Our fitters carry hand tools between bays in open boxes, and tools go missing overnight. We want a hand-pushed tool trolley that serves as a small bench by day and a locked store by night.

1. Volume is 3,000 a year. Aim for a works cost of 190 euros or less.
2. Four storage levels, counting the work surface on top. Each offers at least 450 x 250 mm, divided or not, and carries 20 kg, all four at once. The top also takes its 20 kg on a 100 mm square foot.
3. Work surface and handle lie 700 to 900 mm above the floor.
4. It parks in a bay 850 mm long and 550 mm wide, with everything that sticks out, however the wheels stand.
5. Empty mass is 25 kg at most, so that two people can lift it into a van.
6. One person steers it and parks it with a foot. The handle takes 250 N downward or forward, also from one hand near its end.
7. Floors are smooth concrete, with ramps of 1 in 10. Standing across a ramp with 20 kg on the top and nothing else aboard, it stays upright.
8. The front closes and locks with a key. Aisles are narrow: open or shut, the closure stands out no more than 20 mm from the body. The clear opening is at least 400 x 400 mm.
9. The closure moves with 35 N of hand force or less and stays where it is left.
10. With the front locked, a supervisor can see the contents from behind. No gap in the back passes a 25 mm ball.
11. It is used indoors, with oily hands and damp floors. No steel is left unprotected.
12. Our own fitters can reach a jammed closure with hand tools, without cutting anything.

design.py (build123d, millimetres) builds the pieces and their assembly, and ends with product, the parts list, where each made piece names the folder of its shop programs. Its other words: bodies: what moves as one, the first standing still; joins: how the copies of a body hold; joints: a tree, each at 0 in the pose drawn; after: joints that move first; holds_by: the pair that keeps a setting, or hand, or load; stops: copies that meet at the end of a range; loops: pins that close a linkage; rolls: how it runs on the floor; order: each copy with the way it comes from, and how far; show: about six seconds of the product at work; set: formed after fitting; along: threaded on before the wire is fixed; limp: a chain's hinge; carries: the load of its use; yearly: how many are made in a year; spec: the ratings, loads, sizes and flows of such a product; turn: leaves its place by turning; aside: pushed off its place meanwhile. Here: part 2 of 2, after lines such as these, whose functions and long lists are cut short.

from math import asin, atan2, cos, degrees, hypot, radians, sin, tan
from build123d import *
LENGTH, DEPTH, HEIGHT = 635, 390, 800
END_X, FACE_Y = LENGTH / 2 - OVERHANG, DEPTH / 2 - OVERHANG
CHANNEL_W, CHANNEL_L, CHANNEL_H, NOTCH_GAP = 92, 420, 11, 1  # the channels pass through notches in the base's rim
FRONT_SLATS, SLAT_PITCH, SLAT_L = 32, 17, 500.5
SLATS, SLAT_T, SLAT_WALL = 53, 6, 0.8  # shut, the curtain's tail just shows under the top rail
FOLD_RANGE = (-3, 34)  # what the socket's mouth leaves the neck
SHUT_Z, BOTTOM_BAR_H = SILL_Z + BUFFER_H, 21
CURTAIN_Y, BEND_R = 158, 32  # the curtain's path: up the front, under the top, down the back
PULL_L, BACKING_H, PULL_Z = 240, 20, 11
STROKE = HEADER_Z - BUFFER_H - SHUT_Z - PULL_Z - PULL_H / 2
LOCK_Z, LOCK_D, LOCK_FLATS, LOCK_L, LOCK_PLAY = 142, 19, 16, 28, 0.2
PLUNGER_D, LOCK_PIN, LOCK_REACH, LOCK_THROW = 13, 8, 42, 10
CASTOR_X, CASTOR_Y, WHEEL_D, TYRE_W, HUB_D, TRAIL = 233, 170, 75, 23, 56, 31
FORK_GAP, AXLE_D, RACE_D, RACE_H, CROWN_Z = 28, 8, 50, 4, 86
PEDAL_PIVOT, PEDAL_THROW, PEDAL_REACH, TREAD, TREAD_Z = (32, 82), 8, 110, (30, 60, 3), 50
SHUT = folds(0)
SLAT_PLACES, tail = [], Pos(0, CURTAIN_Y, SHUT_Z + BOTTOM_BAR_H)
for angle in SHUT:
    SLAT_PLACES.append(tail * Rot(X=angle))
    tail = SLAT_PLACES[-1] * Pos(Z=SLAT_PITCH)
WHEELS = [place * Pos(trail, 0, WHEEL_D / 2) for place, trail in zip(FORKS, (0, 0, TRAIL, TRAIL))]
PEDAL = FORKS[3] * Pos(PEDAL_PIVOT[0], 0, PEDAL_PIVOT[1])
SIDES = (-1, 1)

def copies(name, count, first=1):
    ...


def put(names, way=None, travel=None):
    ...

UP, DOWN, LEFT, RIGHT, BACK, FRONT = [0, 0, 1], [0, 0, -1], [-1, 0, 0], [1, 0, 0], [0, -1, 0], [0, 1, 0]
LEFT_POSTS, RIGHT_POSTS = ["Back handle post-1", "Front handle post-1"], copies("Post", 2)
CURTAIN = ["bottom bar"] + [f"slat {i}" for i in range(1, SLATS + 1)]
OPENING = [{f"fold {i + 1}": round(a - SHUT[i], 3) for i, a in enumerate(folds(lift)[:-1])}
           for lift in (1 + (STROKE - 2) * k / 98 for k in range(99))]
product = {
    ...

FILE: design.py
    "joints": [
        {"name": "lock", "type": "slide", "on": "frame", "moves": "plunger", "at": [0, FACE_Y, LOCK_Z], "axis": FRONT,
         "range": [0, LOCK_THROW], "holds_by": ["Lock plunger-1", "Lock body-1"]},
        {"name": "lift", "type": "slide", "on": "frame", "moves": "bottom bar", "at": [0, CURTAIN_Y, SHUT_Z + PULL_Z],
         "axis": UP, "range": [0, STROKE], "after": {"lock": LOCK_THROW}, "holds_by": ["Pile strip-1", "Bottom bar-1"]},
        *[{"name": f"fold {i + 1}", "type": "hinge", "on": CURTAIN[i], "moves": CURTAIN[i + 1], "axis": RIGHT,
           "at": list(SLAT_PLACES[i].position), "range": [a - SHUT[i] for a in FOLD_RANGE], "limp": True} for i in range(SLATS - 1)],
        {"name": "tail", "type": "turn-slide", "on": "frame", "moves": CURTAIN[-1], "at": list(tail.position), "axis": DOWN, "about": RIGHT,
         "range": {"slide": [0, STROKE], "turn": [0, 8]}, "after": {"lock": LOCK_THROW}, "holds_by": "hand"},
        *[{"name": f"swivel {i}", "type": "hinge", "on": "frame", "moves": f"fork {i}", "axis": UP,
           "at": [CASTOR_X, s * CASTOR_Y, CROWN_Z]} for i, s in zip((3, 4), SIDES)],
        *[{"name": f"wheel {i}", "type": "hinge", "on": on, "moves": f"wheel {i}", "at": list(WHEELS[i - 1].position), "axis": axis}
          for i, on, axis in ((1, "frame", FRONT), (2, "frame", FRONT), (3, "fork 3", FRONT), (4, "fork 4", RIGHT))],
        {"name": "brake", "type": "hinge", "on": "fork 4", "moves": "pedal", "at": list(PEDAL.position), "axis": RIGHT,
         "range": [0, PEDAL_THROW], "holds_by": ["Brake pedal-1", "Swivel fork-2"]},
    ],
    # The hinge between the last two slats
    "loops": [{"between": CURTAIN[-2:], "at": list(SLAT_PLACES[-1].position), "axis": RIGHT}],
    "stops": [
        {"joint": "lift", "at": 0, "between": ["Bottom bar-1", "Buffer-1"]},
        {"joint": "lift", "at": STROKE, "between": ["Pull-1", "Buffer-3"]},
        {"joint": "brake", "at": PEDAL_THROW, "between": ["Brake pedal-1", "Tyre-4"]},
    ],

    "rolls": {"along": RIGHT, "wheels": [[f"wheel {i}", f"Tyre-{i}"] for i in range(1, 5)]},
    "order": [
        *[{"group": f"channel {i}", "steps": [put(f"Castor channel-{i}"), put(copies("Castor nut", 4, 5 + 4 * i), UP, 10)]} for i in (1, 2)],
        *[{"group": f"nut plate {i}", "steps": [put(f"Nut plate-{i}"), put(f"Handle nut-{i}", RIGHT, 10)]} for i in (1, 2)],
        *[{"group": f"panel {i}", "steps": [put(f"End panel-{i}"), put(copies("Worktop nut", 2, 2 * i - 1), DOWN, 10)]} for i in (1, 2)],
        {"group": "left end", "steps": [
            put(LEFT_POSTS), *[{"put": [f"@nut plate {i}"], "path": [[10, 0, 0], [0, 0, 80]]} for i in (1, 2)],
            put("@panel 1", LEFT, 40)]},
        {"group": "right end", "steps": [put(RIGHT_POSTS), put("@panel 2", RIGHT, 40)]},
        {"group": "mesh", "steps": [put("Mesh-1"), put(copies("Mesh strip", 2), BACK, 10)]},
        *[{"group": f"track {i}", "steps": [put(f"Front track-{i}"), put(copies("Pile strip", 2, 2 * i - 1), UP, 570)]} for i in (1, 2)],
        {"group": "top", "steps": [put("Worktop-1"), put(copies("Bearer", 2), DOWN, 20)]},
        *[{"group": f"shelf {i}", "steps": [put(f"Shelf-{i}"), put(copies("Divider", 2, 2 * i - 1), UP, 40)]} for i in (1, 2)],
        # The limp curtain is laid into its guides and lowered as one; tape holds the backing strip until it is screwed
        {"group": "curtain", "steps": [
            put("Bottom bar-1"), put("Backing strip-1", BACK, 20), *[put(s, RIGHT, SLAT_L + 10) for s in copies("Slat", SLATS)],
            put("Top guide-1", LEFT, 20), put("Top guide-2", RIGHT, 20)]},
        # The handle is welded and coated before its caps go in
        {"group": "handle", "steps": [
            put("Handle bar-1"), put(copies("Handle bracket", 2), RIGHT, 20), put("Handle cap-1", BACK, 20), put("Handle cap-2", FRONT, 20)]},
        put("Base-1"), put(copies("Castor nut", 8), UP, 10), put("@channel 1", DOWN, 20), put("@channel 2", DOWN, 20),
        put(copies("Corner filler", 4), UP, 20), put("Bottom rail-1", UP, 20), put("Sill-1", UP, 20),
        put("@left end", UP, 80), put("@right end", UP, 80),
        put("@shelf 1", UP, 460), put("@shelf 2", UP, 260),
        put("Top rail-1", BACK, 30), put("Top rail-2", FRONT, 30),
        # The welded body is powder coated here, with its threads masked
        *[put([f"Rigid fork-{i}", f"Wheel hub-{i}", f"Tyre-{i}"], DOWN, 30) for i in (1, 2)],
        put(["Swivel plate-1", "Swivel fork-1", "Wheel hub-3", "Tyre-3"], DOWN, 30),
        put(["Swivel plate-2", "Swivel fork-2", "Brake pedal-1", "Wheel hub-4", "Tyre-4"], DOWN, 30),
        put(copies("Washer", 16), DOWN, 100), put(copies("Castor bolt", 16), DOWN, 110),
        {"put": ["@mesh"], "path": [[0, 4, 0], [0, 0, 640]]}, put(copies("Mesh rivet", 10), FRONT, 20),
        *[step for i, way in ((1, RIGHT), (2, LEFT)) for step in (
            *[{"put": [t], "path": [[50 * way[0], 0, 0], [0, 0, 640]]} for t in (f"Back track-{i}", f"@track {i}")],
            put(copies("Track screw", 6, 6 * i - 5), way, 25))],
        put(copies("Buffer", 4), FRONT, 40),
        put(["Lock body-1", "Lock plunger-1"], FRONT, 50),
        # in through the front opening and down behind the sill
        {"put": ["Lock nut-1"], "path": [[0, -50, 0], [0, 0, 60], [0, 150, 0]]},
        {**put("@curtain", UP, 660), "aside": {"Lock plunger-1": [0, LOCK_THROW, 0]}},
        put("Pull-1", FRONT, 40), put(copies("Pull screw", 4), FRONT, 50),
        *[{"put": copies("Guide screw", 2, 1 + 2 * i), "path": [[-s * 25, 0, 0], [0, 0, 40]]} for i, s in enumerate(SIDES)],
        put("@top", UP, 30), put(copies("Worktop screw", 4), UP, 30),
        put("@handle", LEFT, 30), put(copies("Handle screw", 2), LEFT, 15),
    ],
    "show": [
        {"move": {"swivel 4": 90}, "seconds": 0.4},
        {"move": {"roll": -250}, "seconds": 1},
        {"move": {"brake": PEDAL_THROW}, "seconds": 0.3},
        {"move": {"lock": LOCK_THROW}, "seconds": 0.3},
        *[{"move": pose, "seconds": 0.02, "steady": True} for pose in OPENING + OPENING[-2::-1]],
        {"move": {"lock": 0}, "seconds": 0.3},
    ],
    "carries": [{"on": [c], "newtons": 200} for c in ("Worktop-1", "Shelf-1", "Shelf-2", "Base-1")],
    "spec": {"size": [None, CHANNEL_L, HEIGHT], "grams": 21000,
             "loads": [{"on": "Handle bar-1", "newtons": 250, "way": way} for way in (DOWN, RIGHT)]},
}
